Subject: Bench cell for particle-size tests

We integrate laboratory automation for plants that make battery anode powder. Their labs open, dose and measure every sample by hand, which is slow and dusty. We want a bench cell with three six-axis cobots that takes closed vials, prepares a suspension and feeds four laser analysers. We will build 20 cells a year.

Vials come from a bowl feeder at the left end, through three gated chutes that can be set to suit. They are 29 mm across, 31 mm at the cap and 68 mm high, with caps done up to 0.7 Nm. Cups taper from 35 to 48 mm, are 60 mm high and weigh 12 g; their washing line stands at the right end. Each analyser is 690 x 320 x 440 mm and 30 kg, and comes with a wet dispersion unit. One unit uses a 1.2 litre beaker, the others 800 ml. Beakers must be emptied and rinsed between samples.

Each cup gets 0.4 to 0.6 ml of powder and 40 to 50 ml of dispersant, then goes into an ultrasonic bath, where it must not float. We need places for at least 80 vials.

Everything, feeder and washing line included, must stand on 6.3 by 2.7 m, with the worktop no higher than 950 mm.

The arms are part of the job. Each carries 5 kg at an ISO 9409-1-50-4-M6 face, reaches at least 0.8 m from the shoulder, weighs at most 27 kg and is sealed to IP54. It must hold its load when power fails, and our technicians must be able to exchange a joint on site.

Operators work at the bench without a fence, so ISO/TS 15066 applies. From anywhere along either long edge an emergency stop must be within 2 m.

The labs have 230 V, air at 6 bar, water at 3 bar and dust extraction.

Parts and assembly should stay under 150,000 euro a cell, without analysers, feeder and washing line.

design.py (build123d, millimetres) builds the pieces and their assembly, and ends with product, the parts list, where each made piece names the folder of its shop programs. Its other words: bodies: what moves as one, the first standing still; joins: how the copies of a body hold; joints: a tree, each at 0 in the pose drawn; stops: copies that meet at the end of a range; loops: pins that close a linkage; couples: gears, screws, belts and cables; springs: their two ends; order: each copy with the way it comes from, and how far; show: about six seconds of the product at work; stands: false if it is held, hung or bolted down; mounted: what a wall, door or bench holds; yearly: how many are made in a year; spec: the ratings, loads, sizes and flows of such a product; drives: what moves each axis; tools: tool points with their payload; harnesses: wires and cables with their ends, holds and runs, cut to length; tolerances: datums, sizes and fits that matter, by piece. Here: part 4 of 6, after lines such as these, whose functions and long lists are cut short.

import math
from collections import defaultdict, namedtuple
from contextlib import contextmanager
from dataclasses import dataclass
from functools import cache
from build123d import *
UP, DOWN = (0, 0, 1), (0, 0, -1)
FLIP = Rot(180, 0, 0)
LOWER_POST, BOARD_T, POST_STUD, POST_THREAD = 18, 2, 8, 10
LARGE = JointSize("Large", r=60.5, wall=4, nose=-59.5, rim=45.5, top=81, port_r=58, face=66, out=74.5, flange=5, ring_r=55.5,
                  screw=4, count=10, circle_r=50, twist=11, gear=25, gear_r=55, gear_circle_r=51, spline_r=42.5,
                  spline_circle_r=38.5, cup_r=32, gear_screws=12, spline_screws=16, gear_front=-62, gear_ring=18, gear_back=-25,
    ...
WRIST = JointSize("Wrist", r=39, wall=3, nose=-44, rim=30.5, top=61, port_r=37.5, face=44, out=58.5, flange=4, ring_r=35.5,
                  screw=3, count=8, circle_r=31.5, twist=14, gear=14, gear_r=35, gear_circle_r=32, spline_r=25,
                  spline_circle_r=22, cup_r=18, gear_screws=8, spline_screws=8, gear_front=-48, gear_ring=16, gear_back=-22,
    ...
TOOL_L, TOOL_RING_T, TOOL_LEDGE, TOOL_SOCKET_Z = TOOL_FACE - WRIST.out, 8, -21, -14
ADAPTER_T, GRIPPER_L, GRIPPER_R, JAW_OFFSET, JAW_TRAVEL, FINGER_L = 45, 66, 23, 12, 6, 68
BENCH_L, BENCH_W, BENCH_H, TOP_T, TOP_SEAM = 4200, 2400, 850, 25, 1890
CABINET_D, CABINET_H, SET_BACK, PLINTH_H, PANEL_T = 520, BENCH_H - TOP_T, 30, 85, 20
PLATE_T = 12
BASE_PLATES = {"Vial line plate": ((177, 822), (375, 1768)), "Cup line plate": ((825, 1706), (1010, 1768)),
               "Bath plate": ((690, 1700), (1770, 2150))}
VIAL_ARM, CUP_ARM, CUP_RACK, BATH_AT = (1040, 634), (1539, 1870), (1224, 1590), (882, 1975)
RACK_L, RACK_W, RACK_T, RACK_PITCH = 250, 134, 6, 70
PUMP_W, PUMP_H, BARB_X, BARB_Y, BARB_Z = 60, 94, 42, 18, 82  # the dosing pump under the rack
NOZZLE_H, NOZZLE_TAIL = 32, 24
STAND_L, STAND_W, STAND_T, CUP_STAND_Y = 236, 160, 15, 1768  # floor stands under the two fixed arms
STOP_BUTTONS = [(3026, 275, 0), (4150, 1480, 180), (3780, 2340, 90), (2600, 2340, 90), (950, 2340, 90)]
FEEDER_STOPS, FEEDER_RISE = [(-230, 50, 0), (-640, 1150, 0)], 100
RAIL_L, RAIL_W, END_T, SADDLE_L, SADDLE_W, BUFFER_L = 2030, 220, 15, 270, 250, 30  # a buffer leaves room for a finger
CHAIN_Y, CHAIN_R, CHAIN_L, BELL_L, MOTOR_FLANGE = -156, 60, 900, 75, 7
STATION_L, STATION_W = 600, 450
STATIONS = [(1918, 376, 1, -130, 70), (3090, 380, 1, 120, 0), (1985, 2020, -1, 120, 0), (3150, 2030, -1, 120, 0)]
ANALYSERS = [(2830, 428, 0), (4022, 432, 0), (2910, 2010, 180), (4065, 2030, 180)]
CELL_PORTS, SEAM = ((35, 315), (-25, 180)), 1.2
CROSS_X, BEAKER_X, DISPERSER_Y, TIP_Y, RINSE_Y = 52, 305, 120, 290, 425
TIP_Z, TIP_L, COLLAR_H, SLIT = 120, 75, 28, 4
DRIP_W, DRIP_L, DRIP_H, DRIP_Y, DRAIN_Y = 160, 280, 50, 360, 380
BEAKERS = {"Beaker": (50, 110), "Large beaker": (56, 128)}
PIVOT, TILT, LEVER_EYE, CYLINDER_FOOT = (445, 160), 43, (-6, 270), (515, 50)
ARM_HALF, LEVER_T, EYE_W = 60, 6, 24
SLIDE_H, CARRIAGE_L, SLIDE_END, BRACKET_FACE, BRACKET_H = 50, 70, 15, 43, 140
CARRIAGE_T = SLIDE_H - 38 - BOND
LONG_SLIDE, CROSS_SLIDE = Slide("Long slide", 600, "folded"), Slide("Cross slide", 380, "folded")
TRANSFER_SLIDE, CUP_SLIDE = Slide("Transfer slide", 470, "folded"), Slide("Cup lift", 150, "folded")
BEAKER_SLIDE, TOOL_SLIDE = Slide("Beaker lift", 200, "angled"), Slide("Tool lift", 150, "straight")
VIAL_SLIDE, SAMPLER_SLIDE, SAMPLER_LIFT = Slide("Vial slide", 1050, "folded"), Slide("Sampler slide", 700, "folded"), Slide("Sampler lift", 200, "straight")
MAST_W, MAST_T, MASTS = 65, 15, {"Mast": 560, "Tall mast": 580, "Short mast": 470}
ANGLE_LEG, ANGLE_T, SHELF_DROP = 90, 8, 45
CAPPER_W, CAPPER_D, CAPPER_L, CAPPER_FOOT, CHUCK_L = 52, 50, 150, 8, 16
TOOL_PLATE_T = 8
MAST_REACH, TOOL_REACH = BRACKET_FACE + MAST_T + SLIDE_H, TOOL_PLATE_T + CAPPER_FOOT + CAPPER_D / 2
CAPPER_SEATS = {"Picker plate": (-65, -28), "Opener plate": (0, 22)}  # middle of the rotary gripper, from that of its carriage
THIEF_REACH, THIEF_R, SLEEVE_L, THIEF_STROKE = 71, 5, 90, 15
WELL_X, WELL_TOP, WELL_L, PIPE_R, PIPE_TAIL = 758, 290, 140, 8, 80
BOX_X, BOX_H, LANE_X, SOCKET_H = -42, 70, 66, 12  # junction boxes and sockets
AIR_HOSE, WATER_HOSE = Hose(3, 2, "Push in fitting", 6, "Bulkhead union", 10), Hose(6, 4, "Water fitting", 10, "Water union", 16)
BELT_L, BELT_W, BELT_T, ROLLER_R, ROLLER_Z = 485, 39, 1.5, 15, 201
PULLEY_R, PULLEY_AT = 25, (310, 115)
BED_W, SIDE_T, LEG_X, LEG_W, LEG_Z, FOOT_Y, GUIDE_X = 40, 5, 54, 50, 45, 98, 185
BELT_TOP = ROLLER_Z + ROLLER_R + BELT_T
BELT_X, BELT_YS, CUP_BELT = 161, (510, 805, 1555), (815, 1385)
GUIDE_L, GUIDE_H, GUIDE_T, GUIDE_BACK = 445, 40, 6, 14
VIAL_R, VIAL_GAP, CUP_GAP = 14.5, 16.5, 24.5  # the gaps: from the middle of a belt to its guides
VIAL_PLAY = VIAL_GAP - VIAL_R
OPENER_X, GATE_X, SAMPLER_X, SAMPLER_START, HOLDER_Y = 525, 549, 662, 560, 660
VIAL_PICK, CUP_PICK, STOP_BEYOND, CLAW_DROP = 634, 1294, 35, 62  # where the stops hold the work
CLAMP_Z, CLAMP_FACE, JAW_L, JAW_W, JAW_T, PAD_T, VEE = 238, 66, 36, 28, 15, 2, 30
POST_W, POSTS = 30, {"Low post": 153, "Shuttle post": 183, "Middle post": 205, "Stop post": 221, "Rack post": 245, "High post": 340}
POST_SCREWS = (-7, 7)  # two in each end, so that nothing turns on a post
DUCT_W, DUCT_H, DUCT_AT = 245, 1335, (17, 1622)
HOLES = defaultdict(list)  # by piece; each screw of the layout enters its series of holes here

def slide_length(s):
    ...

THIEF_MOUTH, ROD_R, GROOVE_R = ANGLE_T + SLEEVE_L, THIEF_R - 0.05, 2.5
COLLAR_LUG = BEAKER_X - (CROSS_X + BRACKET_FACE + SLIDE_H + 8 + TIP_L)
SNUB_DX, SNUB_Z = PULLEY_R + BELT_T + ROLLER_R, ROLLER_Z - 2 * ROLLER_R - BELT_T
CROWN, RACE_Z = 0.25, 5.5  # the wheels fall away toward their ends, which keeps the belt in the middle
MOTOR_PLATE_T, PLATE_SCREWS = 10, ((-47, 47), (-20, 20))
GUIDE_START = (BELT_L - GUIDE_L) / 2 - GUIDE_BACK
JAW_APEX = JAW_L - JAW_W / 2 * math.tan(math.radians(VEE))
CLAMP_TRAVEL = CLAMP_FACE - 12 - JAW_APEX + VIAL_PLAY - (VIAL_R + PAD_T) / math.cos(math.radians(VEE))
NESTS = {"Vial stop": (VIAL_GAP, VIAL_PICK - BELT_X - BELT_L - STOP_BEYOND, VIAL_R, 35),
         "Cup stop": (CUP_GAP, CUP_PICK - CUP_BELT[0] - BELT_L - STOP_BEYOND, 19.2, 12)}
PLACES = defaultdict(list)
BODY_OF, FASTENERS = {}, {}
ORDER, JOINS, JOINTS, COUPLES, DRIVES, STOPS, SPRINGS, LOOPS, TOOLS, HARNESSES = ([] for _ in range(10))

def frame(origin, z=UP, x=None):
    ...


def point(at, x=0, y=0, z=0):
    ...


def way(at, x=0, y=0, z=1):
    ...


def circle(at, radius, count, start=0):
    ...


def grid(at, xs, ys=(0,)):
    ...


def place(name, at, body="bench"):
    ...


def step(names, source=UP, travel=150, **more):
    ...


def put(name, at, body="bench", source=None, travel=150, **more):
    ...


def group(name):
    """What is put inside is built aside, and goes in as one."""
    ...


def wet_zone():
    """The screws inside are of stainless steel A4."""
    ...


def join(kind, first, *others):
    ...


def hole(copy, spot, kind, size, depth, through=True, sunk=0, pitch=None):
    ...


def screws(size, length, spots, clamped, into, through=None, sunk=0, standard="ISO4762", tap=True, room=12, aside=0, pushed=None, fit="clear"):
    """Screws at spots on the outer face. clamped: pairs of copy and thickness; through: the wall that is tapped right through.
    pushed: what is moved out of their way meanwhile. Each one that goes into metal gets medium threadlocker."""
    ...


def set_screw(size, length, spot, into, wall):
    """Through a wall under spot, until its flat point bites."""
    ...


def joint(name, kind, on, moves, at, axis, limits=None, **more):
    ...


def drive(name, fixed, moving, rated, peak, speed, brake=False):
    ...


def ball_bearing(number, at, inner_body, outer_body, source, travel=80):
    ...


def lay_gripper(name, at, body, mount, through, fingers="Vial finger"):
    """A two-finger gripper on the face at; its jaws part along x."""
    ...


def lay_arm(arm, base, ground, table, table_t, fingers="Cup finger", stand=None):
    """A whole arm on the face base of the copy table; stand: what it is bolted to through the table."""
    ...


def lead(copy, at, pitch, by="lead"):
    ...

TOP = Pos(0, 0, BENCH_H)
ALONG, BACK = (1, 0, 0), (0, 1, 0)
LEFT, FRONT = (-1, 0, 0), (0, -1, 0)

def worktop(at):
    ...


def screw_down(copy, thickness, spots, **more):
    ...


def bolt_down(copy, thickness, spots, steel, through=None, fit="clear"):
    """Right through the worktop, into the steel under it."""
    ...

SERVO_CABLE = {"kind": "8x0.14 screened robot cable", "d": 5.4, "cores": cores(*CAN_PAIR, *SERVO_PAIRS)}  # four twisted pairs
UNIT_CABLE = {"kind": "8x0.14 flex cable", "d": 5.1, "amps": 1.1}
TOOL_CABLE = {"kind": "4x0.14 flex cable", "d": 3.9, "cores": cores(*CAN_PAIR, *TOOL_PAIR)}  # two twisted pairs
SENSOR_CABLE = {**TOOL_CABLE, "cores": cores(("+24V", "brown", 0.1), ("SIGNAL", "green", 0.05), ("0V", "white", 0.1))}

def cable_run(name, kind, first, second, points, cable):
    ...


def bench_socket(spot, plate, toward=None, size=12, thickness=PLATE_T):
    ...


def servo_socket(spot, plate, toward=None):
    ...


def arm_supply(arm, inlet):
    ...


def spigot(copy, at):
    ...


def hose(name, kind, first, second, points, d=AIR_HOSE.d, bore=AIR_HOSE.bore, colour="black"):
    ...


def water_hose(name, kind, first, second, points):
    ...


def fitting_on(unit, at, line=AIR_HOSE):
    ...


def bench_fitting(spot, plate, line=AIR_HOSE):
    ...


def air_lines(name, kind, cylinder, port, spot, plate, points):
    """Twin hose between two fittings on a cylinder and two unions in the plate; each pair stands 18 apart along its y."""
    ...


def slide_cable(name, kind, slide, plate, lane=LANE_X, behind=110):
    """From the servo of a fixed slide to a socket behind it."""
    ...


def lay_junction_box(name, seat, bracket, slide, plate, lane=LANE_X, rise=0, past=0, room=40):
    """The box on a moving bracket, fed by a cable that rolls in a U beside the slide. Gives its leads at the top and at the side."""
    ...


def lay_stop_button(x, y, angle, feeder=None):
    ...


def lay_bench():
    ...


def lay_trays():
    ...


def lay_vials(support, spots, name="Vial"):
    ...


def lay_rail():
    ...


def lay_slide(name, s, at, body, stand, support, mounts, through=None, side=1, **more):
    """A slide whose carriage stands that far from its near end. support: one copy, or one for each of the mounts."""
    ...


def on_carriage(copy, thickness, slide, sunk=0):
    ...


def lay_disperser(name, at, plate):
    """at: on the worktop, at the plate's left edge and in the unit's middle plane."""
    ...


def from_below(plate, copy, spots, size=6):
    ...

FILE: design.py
def lay_post(name, plate, at, feet=()):
    """A post on a plate; at is on the plate's underside. feet: the angles at which it has a bracket."""
    post = put(name, at * Pos(0, 0, PLATE_T))
    from_below(plate, post, grid(at, (0,), POST_SCREWS), 5)
    for angle in feet:
        seat = at * Rot(0, 0, angle) * Pos(POST_W / 2, 0, PLATE_T)
        foot = put("Post foot", seat, source=way(seat, 1, 0, 0), travel=20)
        screws(5, 12, [seat * Pos(13.5, 0, 4)], [(foot, 4)], plate, PLATE_T)
        screws(5, 12, [seat * frame((4, 0, 21), ALONG)], [(foot, 4)], post)
    return post


def on_post(name, post, thickness, sunk=0):
    """Screws a piece to the top of a post, and gives it and that face."""
    kind, _, number = post.rpartition("-")
    top = PLACES[kind][int(number) - 1] * Pos(0, 0, POSTS[kind])
    copy = put(name, top)
    for spot in grid(top, (0,), POST_SCREWS):
        hole(post, spot, "tap", 5, 14, False)
    spots = grid(top * Pos(0, 0, thickness), (0,), POST_SCREWS)
    screws(5, 5 * round((thickness - sunk + 10) / 5), spots, [(copy, thickness)], post, sunk=sunk, tap=False)
    return copy, top


@wet_zone()
def lay_station(number, x, y, inward, stand, lift):
    """The rear stations are the front ones mirrored about the rail."""
    name, corner = f"Station {number}", TOP * Pos(x, y)
    here = lambda u, v, z=0: corner * Pos(u, inward * v, z)
    slide, start = (LONG_SLIDE, -190) if stand < 0 else (CROSS_SLIDE, -20)
    glass = "Large beaker" if stand < 0 else "Beaker"
    radius = BEAKERS[glass][0]
    with group(name) as unit:
        plate = put("Front station plate" if inward > 0 else "Rear station plate", here(STATION_L / 2, STATION_W / 2))
        cross = here(CROSS_X, start, PLATE_T) * Rot(0, 0, 90 - 90 * inward)
        across = lay_slide(f"{name} cross", slide, cross, "bench", stand - start - SLIDE_END - CARRIAGE_L / 2, plate,
                           (30 - start, 330 - start), PLATE_T, -inward, **({"after": {f"{name} lift": -lift}} if lift else {}))
        seat = here(CROSS_X, stand, PLATE_T + SLIDE_H)
        bracket = put("Slide bracket", seat, f"{name} cross")
        on_carriage(bracket, 12, across)
        upright = seat * frame((BRACKET_FACE, 0, -42), ALONG, BACK)
        riser = lay_slide(f"{name} lift", BEAKER_SLIDE, upright, f"{name} cross", lift, bracket, (160, 174), 12, -inward,
                          **({} if lift else {"after": {f"{name} cross": TIP_Y - stand}}))
        lift_plate = put("Lift plate", riser.face, f"{name} lift", travel=40)
        on_carriage(lift_plate, 8, riser)
        mount = riser.face * Pos(0, TIP_Z - 70, 8) * Rot(0, 0, 90)
        tipper, shaft = place("Tipper", mount, f"{name} lift"), place("Tipper shaft", mount * Pos(0, 0, TIP_L), f"{name} beaker")
        step([tipper, shaft], ALONG, 30)
        screws(4, 14, grid(mount * Pos(0, 0, 8), (-15, 15), (-35, 35)), [(tipper, 8)], lift_plate, 8)
        centre = here(BEAKER_X, stand, TIP_Z + lift)
        with group(f"{name} beaker") as held:
            collar = put(f"{glass} collar", centre, f"{name} beaker")
            join("clamp", put(glass, centre * Pos(0, 0, -52), f"{name} beaker"), collar)
            screws(4, 20, [centre * frame((radius + 11, -12, 0), FRONT)], [(collar, 10), (None, SLIT)], collar, 10)
        hole(collar, centre * frame((-COLLAR_LUG, 0, 0), LEFT), "ream", 12, 30)
        step(held, ALONG, 40)
        screws(4, 16, [centre * Pos(7 - COLLAR_LUG, 0, COLLAR_H / 2)], [(collar, COLLAR_H / 2 - 5), (None, -1)], shaft, 12)
        joint(f"{name} tip", "hinge", f"{name} lift", f"{name} beaker", centre, (-inward, 0, 0), (0, 180),
              after={f"{name} cross": TIP_Y - stand, f"{name} lift": 100 - lift})
        drive(f"{name} tip", tipper, shaft, 2, 3, 90, brake=True)
        disperser, barrel, port = lay_disperser(name, here(0, DISPERSER_Y), plate)

        tray_at = here(BEAKER_X, DRIP_Y, PLATE_T) * Rot(0, 0, 90 - 90 * inward)
        tray = put("Drip tray", tray_at)
        # Drain and nozzle hold the tray; their tails take hoses under the worktop
        for part, aside, floor, size in (("Drain", DRAIN_Y - DRIP_Y, 4, 24), ("Rinsing nozzle", TIP_Y - DRIP_Y, 30, 10)):
            spot = tray_at * Pos(0, aside, 0)
            hole(tray, spot * Pos(0, 0, floor), "clear", size, floor)
            hole(plate, spot, "tap", size, PLATE_T)
            hole(worktop(spot), spot * Pos(0, 0, -PLATE_T), "clear", size, TOP_T)
            put(part, spot * Pos(0, 0, floor), travel=110)
        arm, level = on_post("Post arm", lay_post("Middle post", plate, here(450, RINSE_Y)), 10)
        spray = put("Spray head", level * Pos(-130, 0, 10))
        screws(4, 14, grid(level * Pos(-90, 0, 18), (0,), (-6, 6)), [(spray, 8)], arm, 10)
    step(unit, UP, 500)
    screw_down(plate, PLATE_T, [here(u, v, PLATE_T) for u in (190, STATION_L - 20) for v in (20, STATION_W - 20)], standard="ISO10642")
    slide_cable(name, "slide cable", across, None)
    top, side = lay_junction_box(name, seat, bracket, across, None, past=30 * (stand < 0))
    cable_run(name, "lift cable", lead(riser.servo, riser.outlet, 1), top, [point(seat, -10, -inward * 45, 225)], SERVO_CABLE)
    cable_run(name, "tipper cable", lead(tipper, mount * frame((0, -inward * 28, 30), (0, -inward, 0)), 1), side,
              [point(seat, 45, inward * 140, 60 + lift / 2)], TOOL_CABLE)
    floor = here(STATION_L - 50, DISPERSER_Y, PLATE_T) * Pos(0, (1 + inward) * (ARM_HALF + LEVER_T + EYE_W / 2), 0) * Rot(0, 0, 90)
    air_lines(name, "air", barrel, port, floor, plate, [point(floor, -40 * inward, -42, 80), point(floor, -6 * inward, -8, 68)])
    inlet = level * frame((-130, inward * 14, 10), (0, inward, 0))
    # At 3 l/min this hose takes 0.2 of the 3 bar
    water_hose(name, "rinsing hose", fitting_on(spray, inlet, WATER_HOSE), bench_fitting(level * Pos(55, 0), plate, WATER_HOSE),
               [point(level, -85, inward * 78, 5), point(level, 30, inward * 45, -55)])
    return disperser, here(PIVOT[0], DISPERSER_Y), plate


def lay_conveyor(name, at, plate, clamp="Vial guide clamp", gap=VIAL_GAP, idle_guide="Side guide"):
    half = BED_W / 2
    across = lambda x, z, side=1: at * frame((x, side * -half, z), (0, side, 0), ALONG)
    outside = lambda x, z, side, out=SIDE_T: at * frame((x, side * (half + out), z), (0, side, 0), ALONG)
    wheels = [(0, ROLLER_Z), (BELT_L, ROLLER_Z), (PULLEY_AT[0] - SNUB_DX, SNUB_Z), (PULLEY_AT[0] + SNUB_DX, SNUB_Z)]
    bolt_z = ROLLER_Z + 5
    axles, rollers, sets = [], [], []
    for k, wheel in enumerate(wheels, 1):
        body, spot = f"{name} roller {k}", across(*wheel)
        with group(body) as wheel_set:
            axles.append(put("Axle", spot))
            rollers.append(put("Roller", spot, body))
            for z, out in ((RACE_Z - 5, -1), (BED_W - RACE_Z, 1)):
                inner, outer = ball_bearing("6800", spot * Pos(0, 0, z), "bench", body, way(spot, z=out), 20)
                join("press", axles[-1], inner)
                join("press", rollers[-1], outer)
        sets.append(wheel_set)
    with group(name) as unit:
        sides = {-1: put("Motor side", at * Pos(0, -half - SIDE_T, 0))}
        for wheel_set in sets:
            step(wheel_set, way(at, 0, 1, 0))
        for axle, wheel in zip(axles, wheels):
            screws(5, 12, [outside(*wheel, -1)], [(sides[-1], SIDE_T)], axle, standard="ISO10642")
        flange, slider = outside(*PULLEY_AT, -1, SIDE_T + MOTOR_PLATE_T), put("Motor plate", outside(*PULLEY_AT, -1))
        screws(5, 16, grid(flange, *PLATE_SCREWS), [(None, MOTOR_PLATE_T)], sides[-1], SIDE_T)
        motor, shaft = place("Belt gearmotor", flange), place("Belt motor shaft", flange, name)
        step([motor, shaft], way(flange))
        screws(5, 16, circle(flange * Pos(0, 0, MOTOR_FLANGE), 47, 4, 45), [(motor, MOTOR_FLANGE)], slider, MOTOR_PLATE_T)
        pulley = put("Drive pulley", across(*PULLEY_AT), name)
        set_screw(5, 16, at * frame((PULLEY_AT[0], 0, PULLEY_AT[1] - PULLEY_R), DOWN), pulley, PULLEY_R - 5)
        belt = put("Belt", at, source=way(at, 0, 1, 0))  # drawn as fitted: it goes on slack, and the take-up stretches it by 2 %
        bed = put("Belt bed", at * Pos(BELT_L / 2, 0, ROLLER_Z + ROLLER_R - 20), source=way(at, 0, 1, 0))
        sides[1] = put("Idle side", at * Pos(0, half, 0), source=way(at, 0, 1, 0))
        for axle, wheel in zip(axles, wheels):
            screws(5, 12, [outside(*wheel, 1)], [(sides[1], SIDE_T)], axle, standard="ISO10642")
        feet = []
        for x in (LEG_X, BELT_L - LEG_X):
            upright = put("Leg", at * Pos(x, 0, LEG_Z + LEG_W), source=DOWN)
            for side in (1, -1):
                bracket = put("Leg bracket", at * Pos(x, 0, 0) * Rot(0, 0, 90 - 90 * side) * Pos(0, half + SIDE_T, 0), source=way(at, 0, side, 0))
                screws(5, 20, grid(outside(x, bolt_z, side, 2 * SIDE_T), (-24, 24)), [(bracket, SIDE_T), (sides[side], SIDE_T)], bed)
                screws(5, 16, [outside(x, z, side, 2 * SIDE_T) for z in (135, 160)], [(bracket, SIDE_T)], upright)
            beam = put("Leg beam", at * frame((x, -120, LEG_Z + LEG_W / 2), BACK, ALONG), source=DOWN)
            screws(8, 65, [at * Pos(x, 0, LEG_Z) * FLIP], [(beam, LEG_W)], upright)
            for side in (1, -1):
                spot = at * Pos(x, 0, 0) * Rot(0, 0, 90 - 90 * side) * Pos(0, FOOT_Y, 0)
                hole(beam, spot * Pos(0, 0, LEG_Z) * FLIP, "tap", 10, 22, False)
                feet.append((put("Levelling foot", spot, source=DOWN), spot * Pos(0, 26, 6)))
        for side in (1, -1):
            middle = (at * Pos(BELT_L / 2, side * (gap + GUIDE_T / 2), BELT_TOP + 2)).position
            guide = put(idle_guide if side > 0 else "Side guide", frame(middle + (GUIDE_START - BELT_L / 2, 0, 0), ALONG, BACK), source=UP)
            for x in (GUIDE_X, BELT_L - GUIDE_X):
                holder = put(clamp, at * Pos(x, 0, bolt_z) * Rot(0, 0, 90 + 90 * side) * Pos(0, -half - SIDE_T, 0), source=way(at, 0, side, 0))
                screws(5, 25, grid(outside(x, bolt_z, side, SIDE_T + 10), (-20, 20)), [(holder, 10), (sides[side], SIDE_T)], bed)
                screws(4, 10, grid(outside(x, bolt_z + 38, side, gap + 10 - half), (-19, 19)), [(holder, 4)], guide, 6)
    step(unit, UP, 300)
    for foot, spot in feet:
        screws(4, 14, [spot], [(foot, 6)], plate, PLATE_T)
    joint(name, "hinge", "bench", name, across(*PULLEY_AT), BACK)
    drive(name, motor, shaft, 3, 4, 230)
    for k, (roller, wheel) in enumerate(zip(rollers, wheels)):
        joint(BODY_OF[roller], "hinge", "bench", BODY_OF[roller], across(*wheel), BACK)
        COUPLES.append({"follows": BODY_OF[roller], "drive": name, "between": [roller, pulley], "belt": belt, "crossed": k > 1})
    outlet = flange * frame((-40, 0, 30), LEFT)
    cable_run(name, "belt cable", lead(motor, outlet, 1), bench_socket(outlet * Pos(0, 0, 45), plate), [], {"kind": "4x0.5 flex cable", "d": 5.8, "amps": 1.5})
    return belt


def lay_mast(name, seat, body, support, mast, s, stand, through, behind=False, **more):
    """A gusseted bracket with a mast and a lifting slide; behind: the slide stands over the bracket."""
    bracket = put("Slide bracket", seat, body)
    screws(4, 20, grid(seat * Pos(0, 0, 12), (-14, 14), (-20, 20)), [(bracket, 12)], support, through)
    column = put(mast, seat * Pos(BRACKET_FACE + MAST_T / 2, 0, 0), body)
    screws(6, 25, [seat * frame((BRACKET_FACE - 12, y, z), LEFT) for y in (-16, 16) for z in (45, 85)], [(bracket, 12)], column, MAST_T)
    foot = MASTS[mast] - slide_length(s)
    upright = seat * (frame((BRACKET_FACE, 0, foot), LEFT, FRONT) if behind else frame((BRACKET_FACE + MAST_T, 0, foot), ALONG, BACK))
    return lay_slide(name, s, upright, body, stand, column, (25, slide_length(s) - 25), MAST_T, -1, **more), bracket, column


def lay_capper(name, piece, slide):
    """A rotary gripper on a lift's carriage, chuck down. Gives its case and the face that this stands on."""
    body, chuck_body = BODY_OF[slide.carriage], f"{name} chuck"
    plate = put(piece, slide.face, body, travel=40)
    on_carriage(plate, TOOL_PLATE_T, slide, 4.5)
    seat = slide.face * Pos(*CAPPER_SEATS[piece], TOOL_PLATE_T)
    face = seat * frame((0, -CAPPER_L / 2 - CHUCK_L, CAPPER_FOOT + CAPPER_D / 2), FRONT, ALONG)
    sides = circle(face, JAW_OFFSET, 2)
    case, chuck = place("Rotary gripper", seat, body), place("Chuck", face, chuck_body)
    jaws = [place("Chuck jaw", side, f"{name} jaw {k}") for k, side in enumerate(sides, 1)]
    step([case, chuck, *jaws], UP, 40)
    screws(4, 14, grid(seat * Pos(0, 0, CAPPER_FOOT), (-31, 31), (-25, 25)), [(case, CAPPER_FOOT)], plate, TOOL_PLATE_T, room=60)
    joint(chuck_body, "hinge", body, chuck_body, face, UP)
    drive(chuck_body, case, chuck, 0.5, 1.5, 1080)
    for side, jaw in zip(sides, jaws):
        joint(BODY_OF[jaw], "slide", chuck_body, BODY_OF[jaw], side, way(side, -1, 0, 0), (0, JAW_TRAVEL))
        drive(BODY_OF[jaw], chuck, jaw, 100, 100, 40, brake=True)
    return case, seat


def lay_base_plate(name, unit):
    (x0, x1), (y0, y1) = BASE_PLATES[name]
    step(unit, UP, 900)
    screw_down(f"{name}-1", PLATE_T, grid(TOP * Pos(0, 0, PLATE_T), (x0 + 110, x1 - 88), (y0 + 14, y1 - 14)), standard="ISO10642")


def lay_stop(name, piece, plate, start, y):
    """The nest at the end of a belt. Its sensor halts the belt as the work arrives, so nothing queues against it."""
    stop, top = on_post(piece, lay_post("Stop post", plate, TOP * Pos(start + BELT_L + STOP_BEYOND, y)), NESTS[piece][3], 5.5 * (piece == "Vial stop"))
    wall = top * frame((-50, NESTS[piece][0] + GUIDE_T, NESTS[piece][3] / 2), BACK, ALONG)
    hole(stop, wall, "tap", 8, GUIDE_T, pitch=1)
    sensor = put("Nest sensor", wall, travel=20)
    cable_run(name, f"{piece.lower()} cable", lead(sensor, wall * Pos(0, 0, 25), 1), bench_socket(wall * Pos(16, 0, 62), plate), [], SENSOR_CABLE)


def lay_clamp(name, plate, at, vial):
    """A vee jaw presses the vial against the far guide when the sensor behind it sees its cap. at: under the plate and the belt."""
    shelf, _ = on_post("Clamp shelf", lay_post("Middle post", plate, at * Pos(0, -CLAMP_FACE - 75)), 15, 5.5)
    seat = at * frame((0, -CLAMP_FACE, PLATE_T + CLAMP_Z), FRONT, ALONG)
    root = seat * frame((0, JAW_T / 2, -12), FRONT, LEFT)
    with group(name) as unit:
        case, ram = place("Clamp cylinder", seat), place("Clamp rod", seat, name)
        step([case, ram])
        jaw = put("Clamp jaw", root, name, BACK, 20)
        screws(4, 16, grid(seat * Pos(0, 0, -20) * FLIP, (-20, 20)), [(jaw, 8)], ram, 10)
        pads = [put("Jaw pad", root * Pos(0, JAW_APEX, JAW_T / 2) * Rot(0, 0, side * VEE) * frame((side * 8.5, 0, 0), BACK, ALONG), name, travel=8)
                for side in (1, -1)]
        join("glue", jaw, *pads)
    step(unit, FRONT, 15)
    screws(4, 45, [seat * frame((x, 18, z), BACK) for x in (-22, 22) for z in (20, 46)], [(case, 36)], shelf, 15)
    port, floor = seat * frame((-26, 0, 69), LEFT, BACK), at * Pos(-95, -CLAMP_FACE - 69)
    air_lines(name, "jaw air", case, port, floor * Rot(0, 0, 180 * (way(port, 0, 1, 0)[1] < 0)), plate, [])
    joint(name, "slide", "bench", name, seat, BACK, (0, CLAMP_TRAVEL))  # the vial stops it half way along its stroke
    STOPS.extend({"joint": name, "at": end, "between": pair} for end, pair in ((0, [ram, case]), (CLAMP_TRAVEL, [pads[0], vial])))
    drive(name, case, ram, 100, 100, 200)
    sensor, top = on_post("Cap sensor", lay_post("Rack post", plate, at * Pos(0, 56)), 45, 25)
    outlet = top * frame((-POST_W / 2, 0, 12), LEFT)
    cable_run(name, "cap sensor cable", lead(sensor, outlet, 1), bench_socket(outlet * Pos(0, 0, 26), plate), [], SENSOR_CABLE)


def lay_vial_line():
    """On the third belt one vial at a time is clamped and unscrewed, runs on to the nest and is sampled, runs back for its own cap,
    and on again. The picker takes vials from all three nests to the holder, where the arm fetches them."""
    level = TOP * Pos(0, 0, PLATE_T)
    opener_at = level * Pos(OPENER_X, BELT_YS[2] + VIAL_PLAY + MAST_REACH + TOOL_REACH) * Rot(0, 0, -90)
    aside = -CAPPER_SEATS["Picker plate"][0]
    track = level * Pos(VIAL_PICK + MAST_REACH + TOOL_REACH, BELT_YS[2] - aside + SLIDE_END + CARRIAGE_L / 2 + 3) * Rot(0, 0, 180)
    with group("vial line") as unit:
        plate = put("Vial line plate", TOP)
        lanes = ((None, None, "Vial"), ("vial gate", GATE_X, "Vial"), ("vial clamp", OPENER_X, "Open vial"))
        for k, (y, (clamp, x, first)) in enumerate(zip(BELT_YS, lanes), 1):
            at = level * Pos(BELT_X + BELT_L / 2, y) * Rot(0, 0, 180 * (k > 1)) * Pos(-BELT_L / 2, 0)
            belt = lay_conveyor(f"Belt {k}", at, plate, idle_guide="Clamp guide" if clamp else "Side guide")
            lay_stop(f"Belt {k}", "Vial stop", plate, BELT_X, y)
            if clamp:
                lay_clamp(clamp, plate, TOP * Pos(x, y), lay_vials(belt, [level * Pos(x, y + VIAL_PLAY, BELT_TOP)]))
            lay_vials(belt, [level * Pos(VIAL_PICK, y, BELT_TOP)], first)
        holder, top = on_post("Vial holder", lay_post("Middle post", plate, TOP * Pos(VIAL_PICK, HOLDER_Y)), 18, 5.5)
        lay_vials(holder, [top * Pos(0, 0, 18)])
        across = lay_slide("vial transfer", VIAL_SLIDE, track, "bench", BELT_YS[2] - BELT_YS[1] + 3, plate, (30, 390, 720, 1110), PLATE_T, -1,
                           after={"vial lift": 90, "sampler cross": 300})
        lift, _, mast = lay_mast("vial lift", across.face, "vial transfer", across.carriage, "Mast", TOOL_SLIDE, 1, CARRIAGE_T)
        picker, picker_seat = lay_capper("picker", "Picker plate", lift)
        opener_lift, *_ = lay_mast("opener lift", opener_at, "bench", plate, "Mast", TOOL_SLIDE, 48, PLATE_T)
        opener, opener_seat = lay_capper("opener", "Opener plate", opener_lift)
    lay_base_plate("Vial line plate", unit)
    slide_cable("Vial", "slide cable", across, None)
    top, side = lay_junction_box("Picker", across.face * Pos(BRACKET_FACE + MAST_T + BOX_X + 12, 0) * Rot(0, 0, 180), mast, across, plate, -BOX_X, 55)
    cable_run("Vial", "mast cable", lead(lift.servo, lift.outlet, 1), side, [point(across.face, 0, 40, 560), point(across.face, 60, 85, 200)], SERVO_CABLE)
    cable_run("Vial", "picker cable", lead(picker, picker_seat * frame((-8, 60, CAPPER_FOOT), DOWN), 1), top,
              [point(across.face, 50, -110, 370), point(across.face, 80, -50, 220)], TOOL_CABLE)
    cable_run("Vial", "opener cable", lead(opener_lift.servo, opener_lift.outlet, 1), servo_socket(opener_at * Pos(-15, -55), plate),
              [point(opener_at, -5, -15, 560)], SERVO_CABLE)
    cable_run("Vial", "chuck cable", lead(opener, opener_seat * frame((-CAPPER_W / 2, 60, 30), LEFT), 1), bench_socket(opener_at * Pos(15, -95), plate),
              [point(opener_at, 100, -130, 440)], TOOL_CABLE)

def lay_sampler():
    """Its slide lies behind the belts and takes the thief from the open vial to a cup in the rack, and back by the cleaning well."""
    level, y = TOP * Pos(0, 0, PLATE_T), BELT_YS[2]
    plates = ("Vial line plate-1", "Cup line plate-1", "Cup line plate-1")
    spot = level * Pos(WELL_X, y)
    hole(plates[0], spot, "ream", 2 * PIPE_R, PLATE_T)
    hole(worktop(spot), TOP * Pos(WELL_X, y), "clear", 2 * PIPE_R, TOP_T)
    pipe = put("Suction pipe", spot, travel=400)  # its tail takes the extraction's hose under the worktop
    join("glue", pipe, plates[0], put("Cleaning well", spot * Pos(0, 0, WELL_TOP - WELL_L)))
    track = level * Pos(SAMPLER_START, y + MAST_REACH + THIEF_REACH) * Rot(0, 0, -90)
    across = lay_slide("sampler cross", SAMPLER_SLIDE, track, "bench", SAMPLER_X - SAMPLER_START - SLIDE_END - CARRIAGE_L / 2, plates, (210, 420, 640), PLATE_T)
    lift, bracket, _ = lay_mast("sampler lift", across.face, "sampler cross", across.carriage, "Tall mast", SAMPLER_LIFT, 150, CARRIAGE_T,
                                after={"sampler cross": VIAL_PICK - SAMPLER_X})
    shelf = lift.face * frame((0, ANGLE_T - SHELF_DROP, THIEF_REACH), FRONT, ALONG)
    with group("thief") as unit:
        angle = put("Sampler angle", lift.face * frame((35, -SHELF_DROP, 0), LEFT, UP), "sampler lift")
        hole(angle, shelf * Pos(0, 0, ANGLE_T), "ream", 13, ANGLE_T)
        join("press", angle, put("Sampling sleeve", shelf, "sampler lift"))
    step(unit, FRONT, 40)
    on_carriage(angle, ANGLE_T, lift)
    case, ram = place("Thief drive", shelf, "sampler lift"), place("Thief ram", shelf, "thief")
    step([case, ram], UP, 20)
    screws(4, 12, grid(shelf * Pos(0, 0, -5) * FLIP, (-19.5, 19.5)), [(case, 5)], angle, ANGLE_T, room=90)
    hole(put("Sampling rod", shelf, "thief", travel=THIEF_MOUTH + 2), shelf * FLIP, "tap", 5, 10, False)
    joint("thief", "slide", "sampler lift", "thief", shelf, DOWN, (0, THIEF_STROKE))
    STOPS.extend({"joint": "thief", "at": end, "between": [ram, case]} for end in (0, THIEF_STROKE))
    drive("thief", case, ram, 60, 60, 50, brake=True)
    slide_cable("Sampler", "cross cable", across, plates[1], 90, 200)
    top, side = lay_junction_box("Thief", across.face, bracket, across, "Bath plate-1")
    cable_run("Sampler", "tall mast cable", lead(lift.servo, lift.outlet, 1), top, [point(across.face, -10, 0, 570)], SERVO_CABLE)
    cable_run("Sampler", "thief cable", lead(case, shelf * frame((14, 0, -70), ALONG), 1), side,
              [point(across.face, 110, 90, 480), point(across.face, -10, 90, 200)], TOOL_CABLE)


def lay_cup_rack(plate):
    """Its posts stand under its ends, clear of the cups. Once the thief has left the dosing place, the pump fills the cup there."""
    middle, top = TOP * Pos(*CUP_RACK), Pos(0, 0, PLATE_T + POSTS["Rack post"] + RACK_T)
    seat = middle * Pos(-50, -BARB_Y, PLATE_T)
    pump, rotor = place("Dosing pump", seat), place("Pump rotor", seat * Pos(0, 0, PUMP_H), "dosing pump")
    step([pump, rotor])
    joint("dosing pump", "hinge", "bench", "dosing pump", seat * Pos(0, 0, BARB_Z), UP)
    drive("dosing pump", pump, rotor, 0.3, 0.4, 2700)
    inlet, outlet = (spigot(pump, seat * frame((BARB_X, y, BARB_Z), ALONG)) for y in (-BARB_Y, BARB_Y))
    water_hose("Cup", "suction hose", inlet, bench_fitting(seat * Pos(BARB_X + 55, -BARB_Y), plate, WATER_HOSE), [])
    gland = seat * frame((PUMP_W / 2, BARB_Y, 35), ALONG)
    cable_run("Cup", "dosing cable", lead(pump, gland, 1), bench_socket(gland * Pos(0, 0, 90), plate, LEFT), [], TOOL_CABLE)
    with wet_zone():
        screws(4, 14, grid(seat * Pos(0, 0, 4), (0,), (-PUMP_W / 2 - 6, PUMP_W / 2 + 6)), [(pump, 4)], plate, PLATE_T, room=PUMP_H)
        spots = grid(middle, ((POST_W - RACK_L) / 2, (RACK_L - POST_W) / 2))
        posts = [lay_post("Rack post", plate, spot) for spot in spots]
        rack = put("Cup rack", middle * top * Pos(0, 0, -RACK_T))
        for post, spot in zip(posts, spots):  # the heads lie flush, as the transfer's fingers come down over them
            screws(5, 16, grid(spot * top, (0,), POST_SCREWS), [(rack, RACK_T)], post, standard="ISO10642", tap=False)
    spot = middle * top * Pos(RACK_PITCH / 2, 0) * Rot(0, 0, -45)
    hole(rack, spot, "tap", 10, RACK_T, pitch=1)
    nozzle = put("Dosing nozzle", spot, travel=NOZZLE_TAIL + 6)
    water_hose("Cup", "dosing hose", outlet, spigot(nozzle, spot * Pos(0, 0, -NOZZLE_TAIL) * FLIP), [])


def lay_cup_line():
    level = TOP * Pos(0, 0, PLATE_T)
    with group("cup line") as unit:
        plate = put("Cup line plate", TOP)
        at = level * Pos(*CUP_BELT) * Pos(BELT_L, 0) * Rot(0, 0, 180)
        belt = lay_conveyor("Belt 4", at, plate, "Cup guide clamp", CUP_GAP)
        lay_vials(belt, grid(level * Pos(0, CUP_BELT[1], BELT_TOP), range(911, 1250, 55)), "Cup")
        lay_stop("Belt 4", "Cup stop", plate, *CUP_BELT)

        across = lay_slide("cup transfer", TRANSFER_SLIDE, level * Pos(1435, 1085), "bench", 65, plate, (30, 440), PLATE_T)
        lift, bracket, _ = lay_mast("cup lift", across.face, "cup transfer", across.carriage, "Short mast", CUP_SLIDE, 122, CARRIAGE_T, True)
        mount = put("Gripper plate", lift.face, "cup lift", travel=40)
        on_carriage(mount, 8, lift)
        gripper = lay_gripper("cup transfer", lift.face * Pos(0, -CLAW_DROP, 8), "cup lift", mount, 8, "Cup finger")

        posts = [(lay_post("Low post", plate, TOP * Pos(x, 1060), (0, 180)), x) for x in (1326, 1578)]
        beam_top = level * Pos(0, 1060, POSTS["Low post"] + POST_W)
        beam = put("Portal beam", beam_top * frame((1290, 0, -POST_W / 2), ALONG, BACK), source=UP, travel=40)
        for post, x in posts:
            screws(6, 40, [beam_top * Pos(x, 0, 0)], [(beam, POST_W)], post)
        prop = lay_post("Shuttle post", plate, TOP * Pos(1625, 1560))
        bed = put("Shuttle bed", beam_top * Pos(1625, -20, 0))
        for y, support in ((0, beam), (500, prop)):
            screws(6, 25, [beam_top * Pos(1625, y, MAST_T)], [(bed, MAST_T)], support, standard="ISO10642")
        track = beam_top * Pos(1625, slide_length(TRANSFER_SLIDE) - 20, MAST_T) * Rot(0, 0, 180)
        shuttle = lay_slide("cup shuttle", TRANSFER_SLIDE, track, "bench", 100, bed, (30, 440), MAST_T, 1)
        holder = put("Cup holder", shuttle.face, "cup shuttle")
        screws(4, 16, grid(shuttle.face * Pos(0, 0, 14), (-12, 12)), [(holder, 14)], shuttle.carriage, CARRIAGE_T, sunk=5)
        lay_vials(holder, [shuttle.face * Pos(0, 0, 14)], "Cup")

        lay_cup_rack(plate)

        # An arm holds a vial under the tapper, which knocks the powder loose
        arm, top = on_post("Tapper arm", lay_post("High post", plate, TOP * Pos(925, 1130), (0, 180)), 20)
        seat = top * Pos(-85, -33, -10)
        case, ram = place("Tapper", seat), place("Tapper rod", seat, "tapper")
        step([case, ram], FRONT)
        screws(4, 45, [seat * frame((x, -18, 20), FRONT) for x in (-22, 22)], [(case, 36)], arm)
        head = put("Tapper head", seat * Pos(0, 0, -12) * FLIP, "tapper")
        screws(4, 35, grid(seat * Pos(0, 0, -42) * FLIP, (-20, 20)), [(head, 30)], ram, 10)
        air_lines("Cup", "tapper air", case, seat * Pos(0, 0, 90) * Rot(0, 0, 90), level * Pos(855, 1155) * Rot(0, 0, 90), plate,
                  [point(seat, 8, 35, 145), point(seat, 15, 62, 80)])
        joint("tapper", "slide", "bench", "tapper", seat, DOWN, (0, 20))
        STOPS.extend({"joint": "tapper", "at": end, "between": [ram, case]} for end in (0, 20))
        drive("tapper", case, ram, 100, 100, 200)
    lay_base_plate("Cup line plate", unit)
    slide_cable("Cup", "slide cable", across, plate)
    top, side = lay_junction_box("Cup", across.face, bracket, across, plate, room=160)
    cable_run("Cup", "riser cable", lead(lift.servo, lift.outlet, 1), top, [point(lift.outlet, z=190)], SERVO_CABLE)
    cable_run("Cup", "claw cable", lead(gripper, lift.face * frame((-GRIPPER_R, -CLAW_DROP, 38), LEFT), 1), side, [point(across.face, -45, 190, 200)], TOOL_CABLE)
    cable_run("Cup", "shuttle cable", lead(shuttle.servo, shuttle.outlet, 1), servo_socket(shuttle.outlet * Pos(0, 0, 120), plate), [], SERVO_CABLE)


def lay_bath_plate(stand):
    plate = place("Bath plate", TOP)
    lay_base_plate("Bath plate", [plate])
    bolt_down(plate, PLATE_T, grid(TOP * Pos(CUP_ARM[0], CUP_STAND_Y, PLATE_T), (-105, 105), (22, 66)), stand, STAND_T)
    return plate


def lay_bath(plate):
    level = TOP * Pos(0, 0, PLATE_T)
    bath, outlet = put("Ultrasonic bath", level * Pos(*BATH_AT), travel=800), level * Pos(*BATH_AT) * frame((0, 125, 130), BACK)
    join("rests", plate, bath)
    spot = TOP * Pos(BATH_AT[0], BASE_PLATES["Bath plate"][1][1] + 50)  # its feed comes up into its back
    hole(worktop(spot), spot, "clear", 16, TOP_T)
    unit = put("Mains outlet", spot * frame((0, -40, PANEL_T), BACK, ALONG), source=UP)
    screws(4, 50, grid(spot * Pos(0, 0, 2 * PANEL_T), (-30, 30)), [(unit, 2 * PANEL_T)], worktop(spot))
    cable_run("Bath", "cord", lead(bath, outlet, 1), lead(unit, spot * Pos(0, -20, 2 * PANEL_T), 1), [], {"kind": "3x0.75 flex cable", "d": 6, "amps": 1.5})
    arm_supply("Cup", lay_arm("Cup", level * Pos(*CUP_ARM), "bench", plate, PLATE_T))


def lay_analyser(x, y, angle, disperser, column, plate):
    """Two hoses take the suspension from the disperser's pump through the cell and back."""
    spot = TOP * Pos(x, y) * Rot(0, 0, angle)
    shells = [place("Analyser", spot), place("Analyser cover", spot), place("Analyser cell", spot * Pos(0, 50))]
    step(shells, UP, 500)
    join("rests", worktop(spot), shells[0])
    outlet = spot * frame((0, 345, 35), BACK)
    cable_run(shells[0], "analyser cable", lead(shells[0], outlet, 1), bench_socket(outlet * Pos(0, 0, 90), None, way(outlet, z=-1)), [], UNIT_CABLE)
    outlet = column * frame((45, -35, PLATE_T + 20), ALONG)
    socket = bench_socket(column * Pos(138, -88), plate, LEFT) if angle else bench_socket(column * Pos(125, 90), plate, FRONT)
    cable_run(disperser, f"{'rear' if angle else 'front'} pump cable", lead(disperser, outlet, 1), socket, [], UNIT_CABLE)
    for kind, aside, (port_y, port_z) in zip(("return", "feed"), (-22, -40), CELL_PORTS):
        around = [point(spot, u, -v, port_z / 5) for u, v in ((190, 320), (110, 370), (-110, 370), (-175, 290))] if angle else []
        elbow = {"exit": way(spot, 0, -1, 0)} if angle else {}  # the rear cells' ports look away from their dispersers
        hose(disperser, f"{'rear' if angle else 'front'} {kind}", spigot(disperser, column * frame((35, aside, 95), ALONG)),
             spigot(shells[2], spot * frame((-186, 50 + port_y, port_z), LEFT)) | elbow, around, 8, 6, "grey")


def lay_duct():
    at = TOP * Pos(*DUCT_AT)
    foot = put("Duct foot", at)
    screw_down(foot, 10, grid(at * Pos(0, 0, 10), (10, 105), (-138, 138)))
    join("glue", foot, put("Duct", at * Pos(0, 0, 10)))


VIAL_STAND, CUP_STAND = lay_bench()
lay_duct()
lay_vial_line()
FEEDER = put("Vial feeder", Pos(0, 0, 0), source=LEFT, travel=400)
lay_cup_line()
BATH_PLATE = lay_bath_plate(CUP_STAND)
lay_sampler()
lay_bath(BATH_PLATE)
arm_supply("Vial", lay_arm("Vial", TOP * Pos(*VIAL_ARM), "bench", worktop(TOP * Pos(*VIAL_ARM)), TOP_T, "Vial finger", VIAL_STAND))
lay_trays()
for stop_button in STOP_BUTTONS:
    lay_stop_button(*stop_button)
for stop_button in FEEDER_STOPS:
    lay_stop_button(*stop_button, FEEDER)
lay_rail()
for analyser, wet_end in zip(ANALYSERS, [lay_station(k, *station) for k, station in enumerate(STATIONS, 1)]):
    lay_analyser(*analyser, *wet_end)


# ---------------------------------------------------------------- list of pieces
ORANGE, BLACK = "#e8853e paint", "#202022 anodised"


def thread(male, d, pitch, start, end):
    return {"male": male, "d": d, "pitch": pitch, "from": list(start), "to": list(end)}


def post_threads(length):
    return [thread(True, 3, 0.5, (0, 0, 0), (0, 0, -POST_STUD)), thread(False, 3, 0.5, (0, 0, length), (0, 0, length - POST_THREAD))]


def with_threads(name, entry):
    tapped = [thread(False, h.size, h.pitch, point(h.at), point(h.at, z=-h.depth)) for h in HOLES[name] if h.kind == "tap"]
    return {**entry, "threads": entry.get("threads", []) + tapped} if tapped else entry


def made(name, material, finish, **more):
    return with_threads(name, {"folder": name.lower().replace(" ", "_"), "material": material, "finish": finish, **more})


def bought(name, sold_as, finish, grams, **more):
    return with_threads(name, {"bought": sold_as, "finish": finish, "grams": grams, **more})


def copies(name, piece):
    return [at * piece for at in PLACES[name]]


PIECES = {
    "Large housing": made("Large housing", "aluminium A356", ORANGE),
    "Large cap": made("Large cap", "PC-ABS", "#26262a plastic"),
    "Large output ring": made("Large output ring", "aluminium 7075-T6", BLACK),
    "Large tube flange": made("Large tube flange", "aluminium 6061-T6", "aluminium"),
    "Large wire tube": made("Large wire tube", "stainless steel 304", "stainless steel"),
    "Large front flange": made("Large front flange", "aluminium 6061-T6", "aluminium"),
    "Large carrier": made("Large carrier", "aluminium 6061-T6", "aluminium"),
    "Large rotor shaft": made("Large rotor shaft", "alloy steel 42CrMo4", "steel"),
    "Large brake star": made("Large brake star", "spring steel", "steel"),
    "Large brake shim": made("Large brake shim", "spring steel", "steel"),
    "Large cap gasket": made("Large cap gasket", "foam", "black rubber"),
    "Large cover ring": made("Large cover ring", "acetal (POM)", "black plastic"),
    "Large band": made("Large band", "rubber EPDM", "black rubber"),
    "Large drive board": made("Large drive board", "FR4", "#1f6b3a paint"),
    "Large flexspline": bought("Large flexspline", "strain wave reducer size 25, 100:1, high-torque hollow hat type with crossed roller bearing", "steel", 720),
    "Large circular spline": bought("Large circular spline", "strain wave reducer size 25, 100:1, high-torque hollow hat type with crossed roller bearing", "steel", 590),
    "Large wave generator": bought("Large wave generator", "strain wave reducer size 25, 100:1, high-torque hollow hat type with crossed roller bearing", "steel", 130),
    "Large stator": bought("Large stator", "frameless servo motor 85 x 33, 48 V 550 W 1.8 Nm", "copper", 635),
    "Large rotor": bought("Large rotor", "frameless servo motor 85 x 33, 48 V 550 W 1.8 Nm", "dark grey paint", 305),
    "Bearing 6805 inner": {"bought": "BEARING 6805"},
    "Bearing 6805 outer": {"bought": "BEARING 6805"},
    "Large shaft seal": bought("Large shaft seal", "radial shaft seal 25x32x4 NBR", "black rubber", 3, material="rubber NBR"),
    "Large O ring": {"bought": "ORING 66x1.5", "material": "rubber NBR"},
    "Large tube bush": bought("Large tube bush", "plain bearing bush 16x18x6, its bore E6, which closes to H8 in the seat", "bronze", 2),
    "Large disc spring": bought("Large disc spring", "disc spring 40x22.3x0.6, 1.5 mm free, 175 N as fitted", "blackened steel", 4.1, flexible=True),
    "Large brake lining": bought("Large brake lining", "resin-bonded friction lining 40 x 22.2 x 0.5, dry friction 0.3 to 0.4", "#5a4a3a plastic", 0.8),
    "Large circlip": bought("Large circlip", "circlip DIN 471 22x1.2", "blackened steel", 1.5),
    "Large bearing shim": bought("Large bearing shim", "shim ring 36.5 x 31.6 x 0.8, chosen for 0.02 to 0.05 of end play", "steel", 1.6),
    "Large inner seal": bought("Large inner seal", "radial shaft seal 20x26x4 NBR", "black rubber", 2, material="rubber NBR"),
    "Large wire guard": bought("Large wire guard", "flanged nylon bush 12 x 13 x 4", "white plastic", 0.2),
    "Large brake solenoid": bought("Large brake solenoid", "brake solenoid 20 x 20 x 22, 48 V, 20 W for 0.1 s and 0.5 W held, with hardened 5 mm pin and 2 N return spring", "zinc steel", 50),
    "Large brake pin": bought("Large brake pin", "brake solenoid 20 x 20 x 22, 48 V, 20 W for 0.1 s and 0.5 W held, with hardened 5 mm pin and 2 N return spring", "steel", 8),
    "Large brake spring": bought("Large brake spring", "brake solenoid 20 x 20 x 22, 48 V, 20 W for 0.1 s and 0.5 W held, with hardened 5 mm pin and 2 N return spring", "steel", 0.1, flexible=True),
    "Large board post": bought("Large board post", "hexagon spacer M3 x 23, male and female", "nickel", 3.5, threads=post_threads(LOWER_POST + LARGE.post_sunk)),
    "Large rotor encoder ring": bought("Large rotor encoder ring", "magnetic encoder ring 48 mm, 17 bit", "dark grey paint", 22),
    "Large output encoder ring": bought("Large output encoder ring", "absolute magnetic encoder ring 48 mm, bore 15 H7, 20 bit", "dark grey paint", 20),
    "Wrist housing": made("Wrist housing", "aluminium A356", ORANGE),
    "Wrist cap": made("Wrist cap", "PC-ABS", "#26262a plastic"),
    "Wrist output ring": made("Wrist output ring", "aluminium 7075-T6", BLACK),
    "Wrist tube flange": made("Wrist tube flange", "aluminium 6061-T6", "aluminium"),
    "Wrist wire tube": made("Wrist wire tube", "stainless steel 304", "stainless steel"),
    "Wrist front flange": made("Wrist front flange", "aluminium 6061-T6", "aluminium"),
    "Wrist carrier": made("Wrist carrier", "aluminium 6061-T6", "aluminium"),
    "Wrist rotor shaft": made("Wrist rotor shaft", "alloy steel 42CrMo4", "steel"),
    "Wrist brake star": made("Wrist brake star", "spring steel", "steel"),
    "Wrist brake shim": made("Wrist brake shim", "spring steel", "steel"),
    "Wrist cap gasket": made("Wrist cap gasket", "foam", "black rubber"),
    "Wrist cover ring": made("Wrist cover ring", "acetal (POM)", "black plastic"),
    "Wrist band": made("Wrist band", "rubber EPDM", "black rubber"),
    "Wrist drive board": made("Wrist drive board", "FR4", "#1f6b3a paint"),
    "Wrist flexspline": bought("Wrist flexspline", "strain wave reducer size 14, 100:1, high-torque hollow hat type with crossed roller bearing", "steel", 215),
    "Wrist circular spline": bought("Wrist circular spline", "strain wave reducer size 14, 100:1, high-torque hollow hat type with crossed roller bearing", "steel", 165),
    "Wrist wave generator": bought("Wrist wave generator", "strain wave reducer size 14, 100:1, high-torque hollow hat type with crossed roller bearing", "steel", 40),
    "Wrist stator": bought("Wrist stator", "frameless servo motor 52 x 20, 48 V 100 W 0.25 Nm", "copper", 165),
    "Wrist rotor": bought("Wrist rotor", "frameless servo motor 52 x 20, 48 V 100 W 0.25 Nm", "dark grey paint", 35),
    "Bearing 6803 inner": {"bought": "BEARING 6803"},
    "Bearing 6803 outer": {"bought": "BEARING 6803"},
    "Wrist shaft seal": bought("Wrist shaft seal", "radial shaft seal 17x24x4 NBR", "black rubber", 2, material="rubber NBR"),
    "Wrist O ring": {"bought": "ORING 37x1", "material": "rubber NBR"},
    "Wrist tube bush": bought("Wrist tube bush", "plain bearing bush 10x12x6, its bore E6, which closes to H8 in the seat", "bronze", 2),
    "Wrist disc spring": bought("Wrist disc spring", "disc spring 22x15.15x0.3, 0.75 mm free, 47 N as fitted", "blackened steel", 0.5, flexible=True),
    "Wrist brake lining": bought("Wrist brake lining", "resin-bonded friction lining 22 x 15.2 x 0.5, dry friction 0.3 to 0.4", "#5a4a3a plastic", 0.2),
    "Wrist circlip": bought("Wrist circlip", "circlip DIN 471 15x1", "blackened steel", 0.7),
    "Wrist bearing shim": bought("Wrist bearing shim", "shim ring 25.5 x 20.6 x 0.8, chosen for 0.02 to 0.05 of end play", "steel", 1.1),
    "Wrist inner seal": bought("Wrist inner seal", "radial shaft seal 14x20x3 NBR", "black rubber", 1, material="rubber NBR"),
    "Wrist wire guard": bought("Wrist wire guard", "flanged nylon bush 7 x 8 x 4", "white plastic", 0.1),
    "Wrist brake solenoid": bought("Wrist brake solenoid", "brake solenoid 16 x 16 x 14, 48 V, 20 W for 0.1 s and 0.5 W held, with hardened 4 mm pin and 0.8 N return spring", "zinc steel", 21),
    "Wrist brake pin": bought("Wrist brake pin", "brake solenoid 16 x 16 x 14, 48 V, 20 W for 0.1 s and 0.5 W held, with hardened 4 mm pin and 0.8 N return spring", "steel", 2.5),
    "Wrist brake spring": bought("Wrist brake spring", "brake solenoid 16 x 16 x 14, 48 V, 20 W for 0.1 s and 0.5 W held, with hardened 4 mm pin and 0.8 N return spring", "steel", 0.1, flexible=True),
    "Wrist board post": bought("Wrist board post", "hexagon spacer M3 x 22, male and female", "nickel", 3.5, threads=post_threads(LOWER_POST + WRIST.post_sunk)),
    "Wrist rotor encoder ring": bought("Wrist rotor encoder ring", "magnetic encoder ring 29 mm, 17 bit", "dark grey paint", 8),
    "Wrist output encoder ring": bought("Wrist output encoder ring", "absolute magnetic encoder ring 29 mm, bore 9.4 H7, 20 bit", "dark grey paint", 7),
    "Encoder read head": bought("Encoder read head", "dual magnetic encoder read head 3.3 V, SSI", "black plastic", 3),
    "Short post": bought("Short post", "hexagon spacer M3 x 18, male and female", "nickel", 3, threads=post_threads(LOWER_POST)),
    "Long post": bought("Long post", "hexagon spacer M3 x 28, male and female", "nickel", 4, threads=post_threads(28)),
    "Foot": made("Foot", "aluminium 6061-T6", BLACK),
    "Diamond pin": bought("Diamond pin", "diamond locating pin 6 x 12, hardened, shank m6, head 5.94", "steel", 2),
    "Base socket": bought("Base socket", "M23 flange socket, 6 poles, 28 A", "nickel", 60),
    "Upper arm flange": made("Upper arm flange", "aluminium 6061-T6", "aluminium"),
    "Upper arm tube": made("Upper arm tube", "aluminium 6061-T6", ORANGE),
    "Collar": made("Collar", "acetal (POM)", "#26262a plastic"),
    "Elbow": made("Elbow", "aluminium A356", ORANGE),
    "Forearm tube": made("Forearm tube", "aluminium 6061-T6", ORANGE),
    "Forearm end": made("Forearm end", "aluminium 7075-T6", BLACK),
    "Forearm band": made("Forearm band", "silicone", "#e8853e plastic"),
    "Wire grip": made("Wire grip", "rubber EPDM", "black rubber"),
    "Large wire grip": made("Large wire grip", "rubber EPDM", "black rubber"),
    "Elbow wire grip": made("Elbow wire grip", "rubber EPDM", "black rubber"),
    "Wrist wire grip": made("Wrist wire grip", "rubber EPDM", "black rubber"),
    "Tool ring": made("Tool ring", "aluminium 6061-T6", BLACK),
    "Tool flange": made("Tool flange", "aluminium 6061-T6", BLACK, threads=[thread(False, 8, 1, (0, WRIST.port_r, TOOL_SOCKET_Z), (0, 27, TOOL_SOCKET_Z))]),
    "Tool board": made("Tool board", "FR4", "#1f6b3a paint"),
    "Tool socket": bought("Tool socket", "M8 bulkhead socket, 8 poles", "nickel", 6, threads=[thread(True, 8, 1, (0, 0, 0), (0, 0, -10))]),
    "Gripper adapter": made("Gripper adapter", "aluminium 6061-T6", BLACK),
    "Gripper": bought("Gripper", "self-locking servo parallel gripper 24 V 0.7 A, 50 N, 12 mm stroke", "#7d8388 paint", 280),
    "Gripper jaw": bought("Gripper jaw", "self-locking servo parallel gripper 24 V 0.7 A, 50 N, 12 mm stroke", "blackened steel", 18),
    "Vial finger": made("Vial finger", "aluminium 6061-T6", "aluminium"),
    "Cup finger": made("Cup finger", "aluminium 6061-T6", "aluminium"),
    "Lead bush": bought("Lead bush", "flanged nylon bush 6.5 x 8 x 8", "white plastic", 0.2),
    "Worktop front left": made("Worktop front left", "phenolic laminate", "#303030 plastic"),
    "Worktop front right": made("Worktop front right", "phenolic laminate", "#303030 plastic"),
    "Worktop rear left": made("Worktop rear left", "phenolic laminate", "#303030 plastic"),
    "Worktop rear right": made("Worktop rear right", "phenolic laminate", "#303030 plastic"),
    "Narrow cabinet": bought("Narrow cabinet", "steel laboratory cabinet 455 with drawer and door", "#d9d9d6 paint", 28000),
    "Wide cabinet": bought("Wide cabinet", "steel laboratory cabinet 705 with drawer and two doors", "#d9d9d6 paint", 38000),
    "Computer bay": bought("Computer bay", "open steel laboratory cabinet 360", "#d9d9d6 paint", 18000),
    "Knee frame": bought("Knee frame", "laboratory knee space unit 590", "#d9d9d6 paint", 8000),
    "Keyboard frame": bought("Keyboard frame", "laboratory knee space unit 620 with keyboard shelf", "#d9d9d6 paint", 11000),
    "Service frame": bought("Service frame", "steel laboratory island service frame with machine beam", "#d9d9d6 paint", 70000),
    "Arm stand": bought("Arm stand", "steel robot floor stand, 825 high", "#d9d9d6 paint", 22000),
    "Stop button": bought("Stop button", "emergency stop button 24 V with two break contacts, in its box", "#c9b414 plastic", 140),
    "Stop mushroom": bought("Stop mushroom", "emergency stop button 24 V with two break contacts, in its box", "#c0281e plastic", 20),
    "Computer": bought("Computer", "tower computer", "#5b6066 plastic", 9000),
    "Keyboard": bought("Keyboard", "wireless keyboard with its battery", "black plastic", 600),
    "Mouse": bought("Mouse", "wireless mouse with its battery", "#9a9eae plastic", 90),
    "Vial feeder": bought("Vial feeder", "bowl feeder on its cabinet, with three gated chutes", "#c4c4c0 paint", 120000),
    "Washer cabinet": bought("Washer cabinet", "cup washing line", "#cfcfcc paint", 90000),
    "Analyser": bought("Analyser", "laser diffraction particle size analyser 24 V", "#cbcbc9 plastic", 24000),
    "Analyser cover": bought("Analyser cover", "laser diffraction particle size analyser 24 V", "#636363 plastic", 700),
    "Analyser cell": bought("Analyser cell", "laser diffraction particle size analyser 24 V", "#d6d6d4 plastic", 5300),
    "Ultrasonic bath": bought("Ultrasonic bath", "ultrasonic bath 230 V 300 W with fuse and cup basket", "stainless steel", 9000),
    "Vial": bought("Vial", "sample vial 30 ml with screw cap", "#5c3840 plastic", 18, prop=True),
    "Cup": bought("Cup", "sample cup 60 ml", "#bfd0c8 plastic", 12, prop=True),
    "Beaker": bought("Beaker", "beaker 800 ml", "#bfd0c8 plastic", 110, material="PP"),
    "Large beaker": bought("Large beaker", "beaker 1200 ml", "#bfd0c8 plastic", 150, material="PP"),
    "Vial tray": made("Vial tray", "aluminium 6061-T6", "aluminium"),
    "Rimmed tray": made("Rimmed tray", "acetal (POM)", "#b4c2bb plastic"),
    "Duct": made("Duct", "PVC", "#b9bab4 plastic"),
    "Duct foot": made("Duct foot", "PVC", "#b9bab4 plastic"),
    "Vial line plate": made("Vial line plate", "aluminium 6061-T6", "aluminium"),
    "Cup line plate": made("Cup line plate", "aluminium 6061-T6", "aluminium"),
    "Bath plate": made("Bath plate", "aluminium 6061-T6", "aluminium"),
    "Front station plate": made("Front station plate", "aluminium 6061-T6", "aluminium"),
    "Rear station plate": made("Rear station plate", "aluminium 6061-T6", "aluminium"),
    "Rail bed": made("Rail bed", "aluminium 6063-T6", "#7f8084 paint"),
    "Rail cover": made("Rail cover", "aluminium 6063-T6", "aluminium"),
    "Cover strip": made("Cover strip", "aluminium 6061-T6", "aluminium"),
    "Rail idle end": made("Rail idle end", "aluminium 6061-T6", "aluminium"),
    "Rail motor end": made("Rail motor end", "aluminium 6061-T6", "aluminium"),
    "Guide": bought("Guide", "profile rail size 20 x 2030", "steel", 4500),
    "Guide block": bought("Guide block", "ball guide block for a size 20 profile rail", "steel", 300),
    "Ball screw": bought("Ball screw", "ball screw 25 x 25 with flanged nut", "steel", 7200, threads=[thread(True, 15, 1, (0, 0, RAIL_L + 24), (0, 0, RAIL_L + 32))]),
    "Ball nut": bought("Ball nut", "ball screw 25 x 25 with flanged nut", "steel", 520),
    "Bearing 6202 inner": {"bought": "BEARING 6202"},
    "Bearing 6202 outer": {"bought": "BEARING 6202"},
    "Bearing 7202 inner": bought("Bearing 7202 inner", "angular contact ball bearing 7202, 15 x 35 x 11, matched for light preload", "steel", 17),
    "Bearing 7202 outer": bought("Bearing 7202 outer", "angular contact ball bearing 7202, 15 x 35 x 11, matched for light preload", "steel", 28),
    "Rail bearing shim": bought("Rail bearing shim", "shim ring 34.8 x 30 x 0.5, chosen for 0.02 to 0.05 of nip", "steel", 1),
    "Nut bracket": made("Nut bracket", "aluminium 6061-T6", "aluminium"),
    "Motor bell": made("Motor bell", "aluminium 6061-T6", BLACK),
    "Coupling": bought("Coupling", "bellows coupling 12 x 19 with clamp hubs, 10 Nm", "aluminium", 100),
    "Lock nut": bought("Lock nut", "self-locking slotted nut M15 x 1, KM2", "steel", 10, threads=[thread(False, 15, 1, (0, 0, 0), (0, 0, 5))]),
    "Rail servo": bought("Rail servo", "servo motor 48 V 750 W 2.39 Nm, 80 frame, shaft 19 x 35, with encoder, drive and brake", "black paint", 3340),
    "Rail servo shaft": bought("Rail servo shaft", "servo motor 48 V 750 W 2.39 Nm, 80 frame, shaft 19 x 35, with encoder, drive and brake", "steel", 260),
    "Buffer": bought("Buffer", "rubber buffer 16 x 30 with M6 stud", "black rubber", 12, threads=[thread(True, 6, 1, (0, 0, 0), (0, 0, -12))]),
    "Limit sensor": bought("Limit sensor", "inductive proximity sensor M8 x 1, 24 V, with lock nut", "nickel", 12, threads=[thread(True, 8, 1, (0, 0, 0), (0, 0, -9))]),
    "Saddle": made("Saddle", "aluminium 6061-T6", "aluminium"),
    "Carriage deck": made("Carriage deck", "aluminium 6061-T6", "aluminium"),
    "Carriage cheek": made("Carriage cheek", "aluminium 6061-T6", "aluminium"),
    "Pedestal": made("Pedestal", "aluminium 6061-T6", "#58585a paint"),
    "Chain driver": made("Chain driver", "aluminium 6061-T6", "#b4b6cc paint"),
    "Chain tray": made("Chain tray", "aluminium 6063-T6", "#b4b6cc paint"),
    "Energy chain": bought("Energy chain", "energy chain 44 x 23, R60", "#454547 plastic", 1100),
    "Long slide": bought("Long slide", "linear servo actuator 48 V 100 W with drive and brake, ball screw, stroke 600, motor folded back", "aluminium", 1820.0),
    "Long slide carriage": bought("Long slide carriage", "linear servo actuator 48 V 100 W with drive and brake, ball screw, stroke 600, motor folded back", "aluminium", 180),
    "Long slide head": bought("Long slide head", "linear servo actuator 48 V 100 W with drive and brake, ball screw, stroke 600, motor folded back", "#b3b1a4 paint", 250),
    "Long slide servo": bought("Long slide servo", "linear servo actuator 48 V 100 W with drive and brake, ball screw, stroke 600, motor folded back", "#2e2e2e paint", 550),
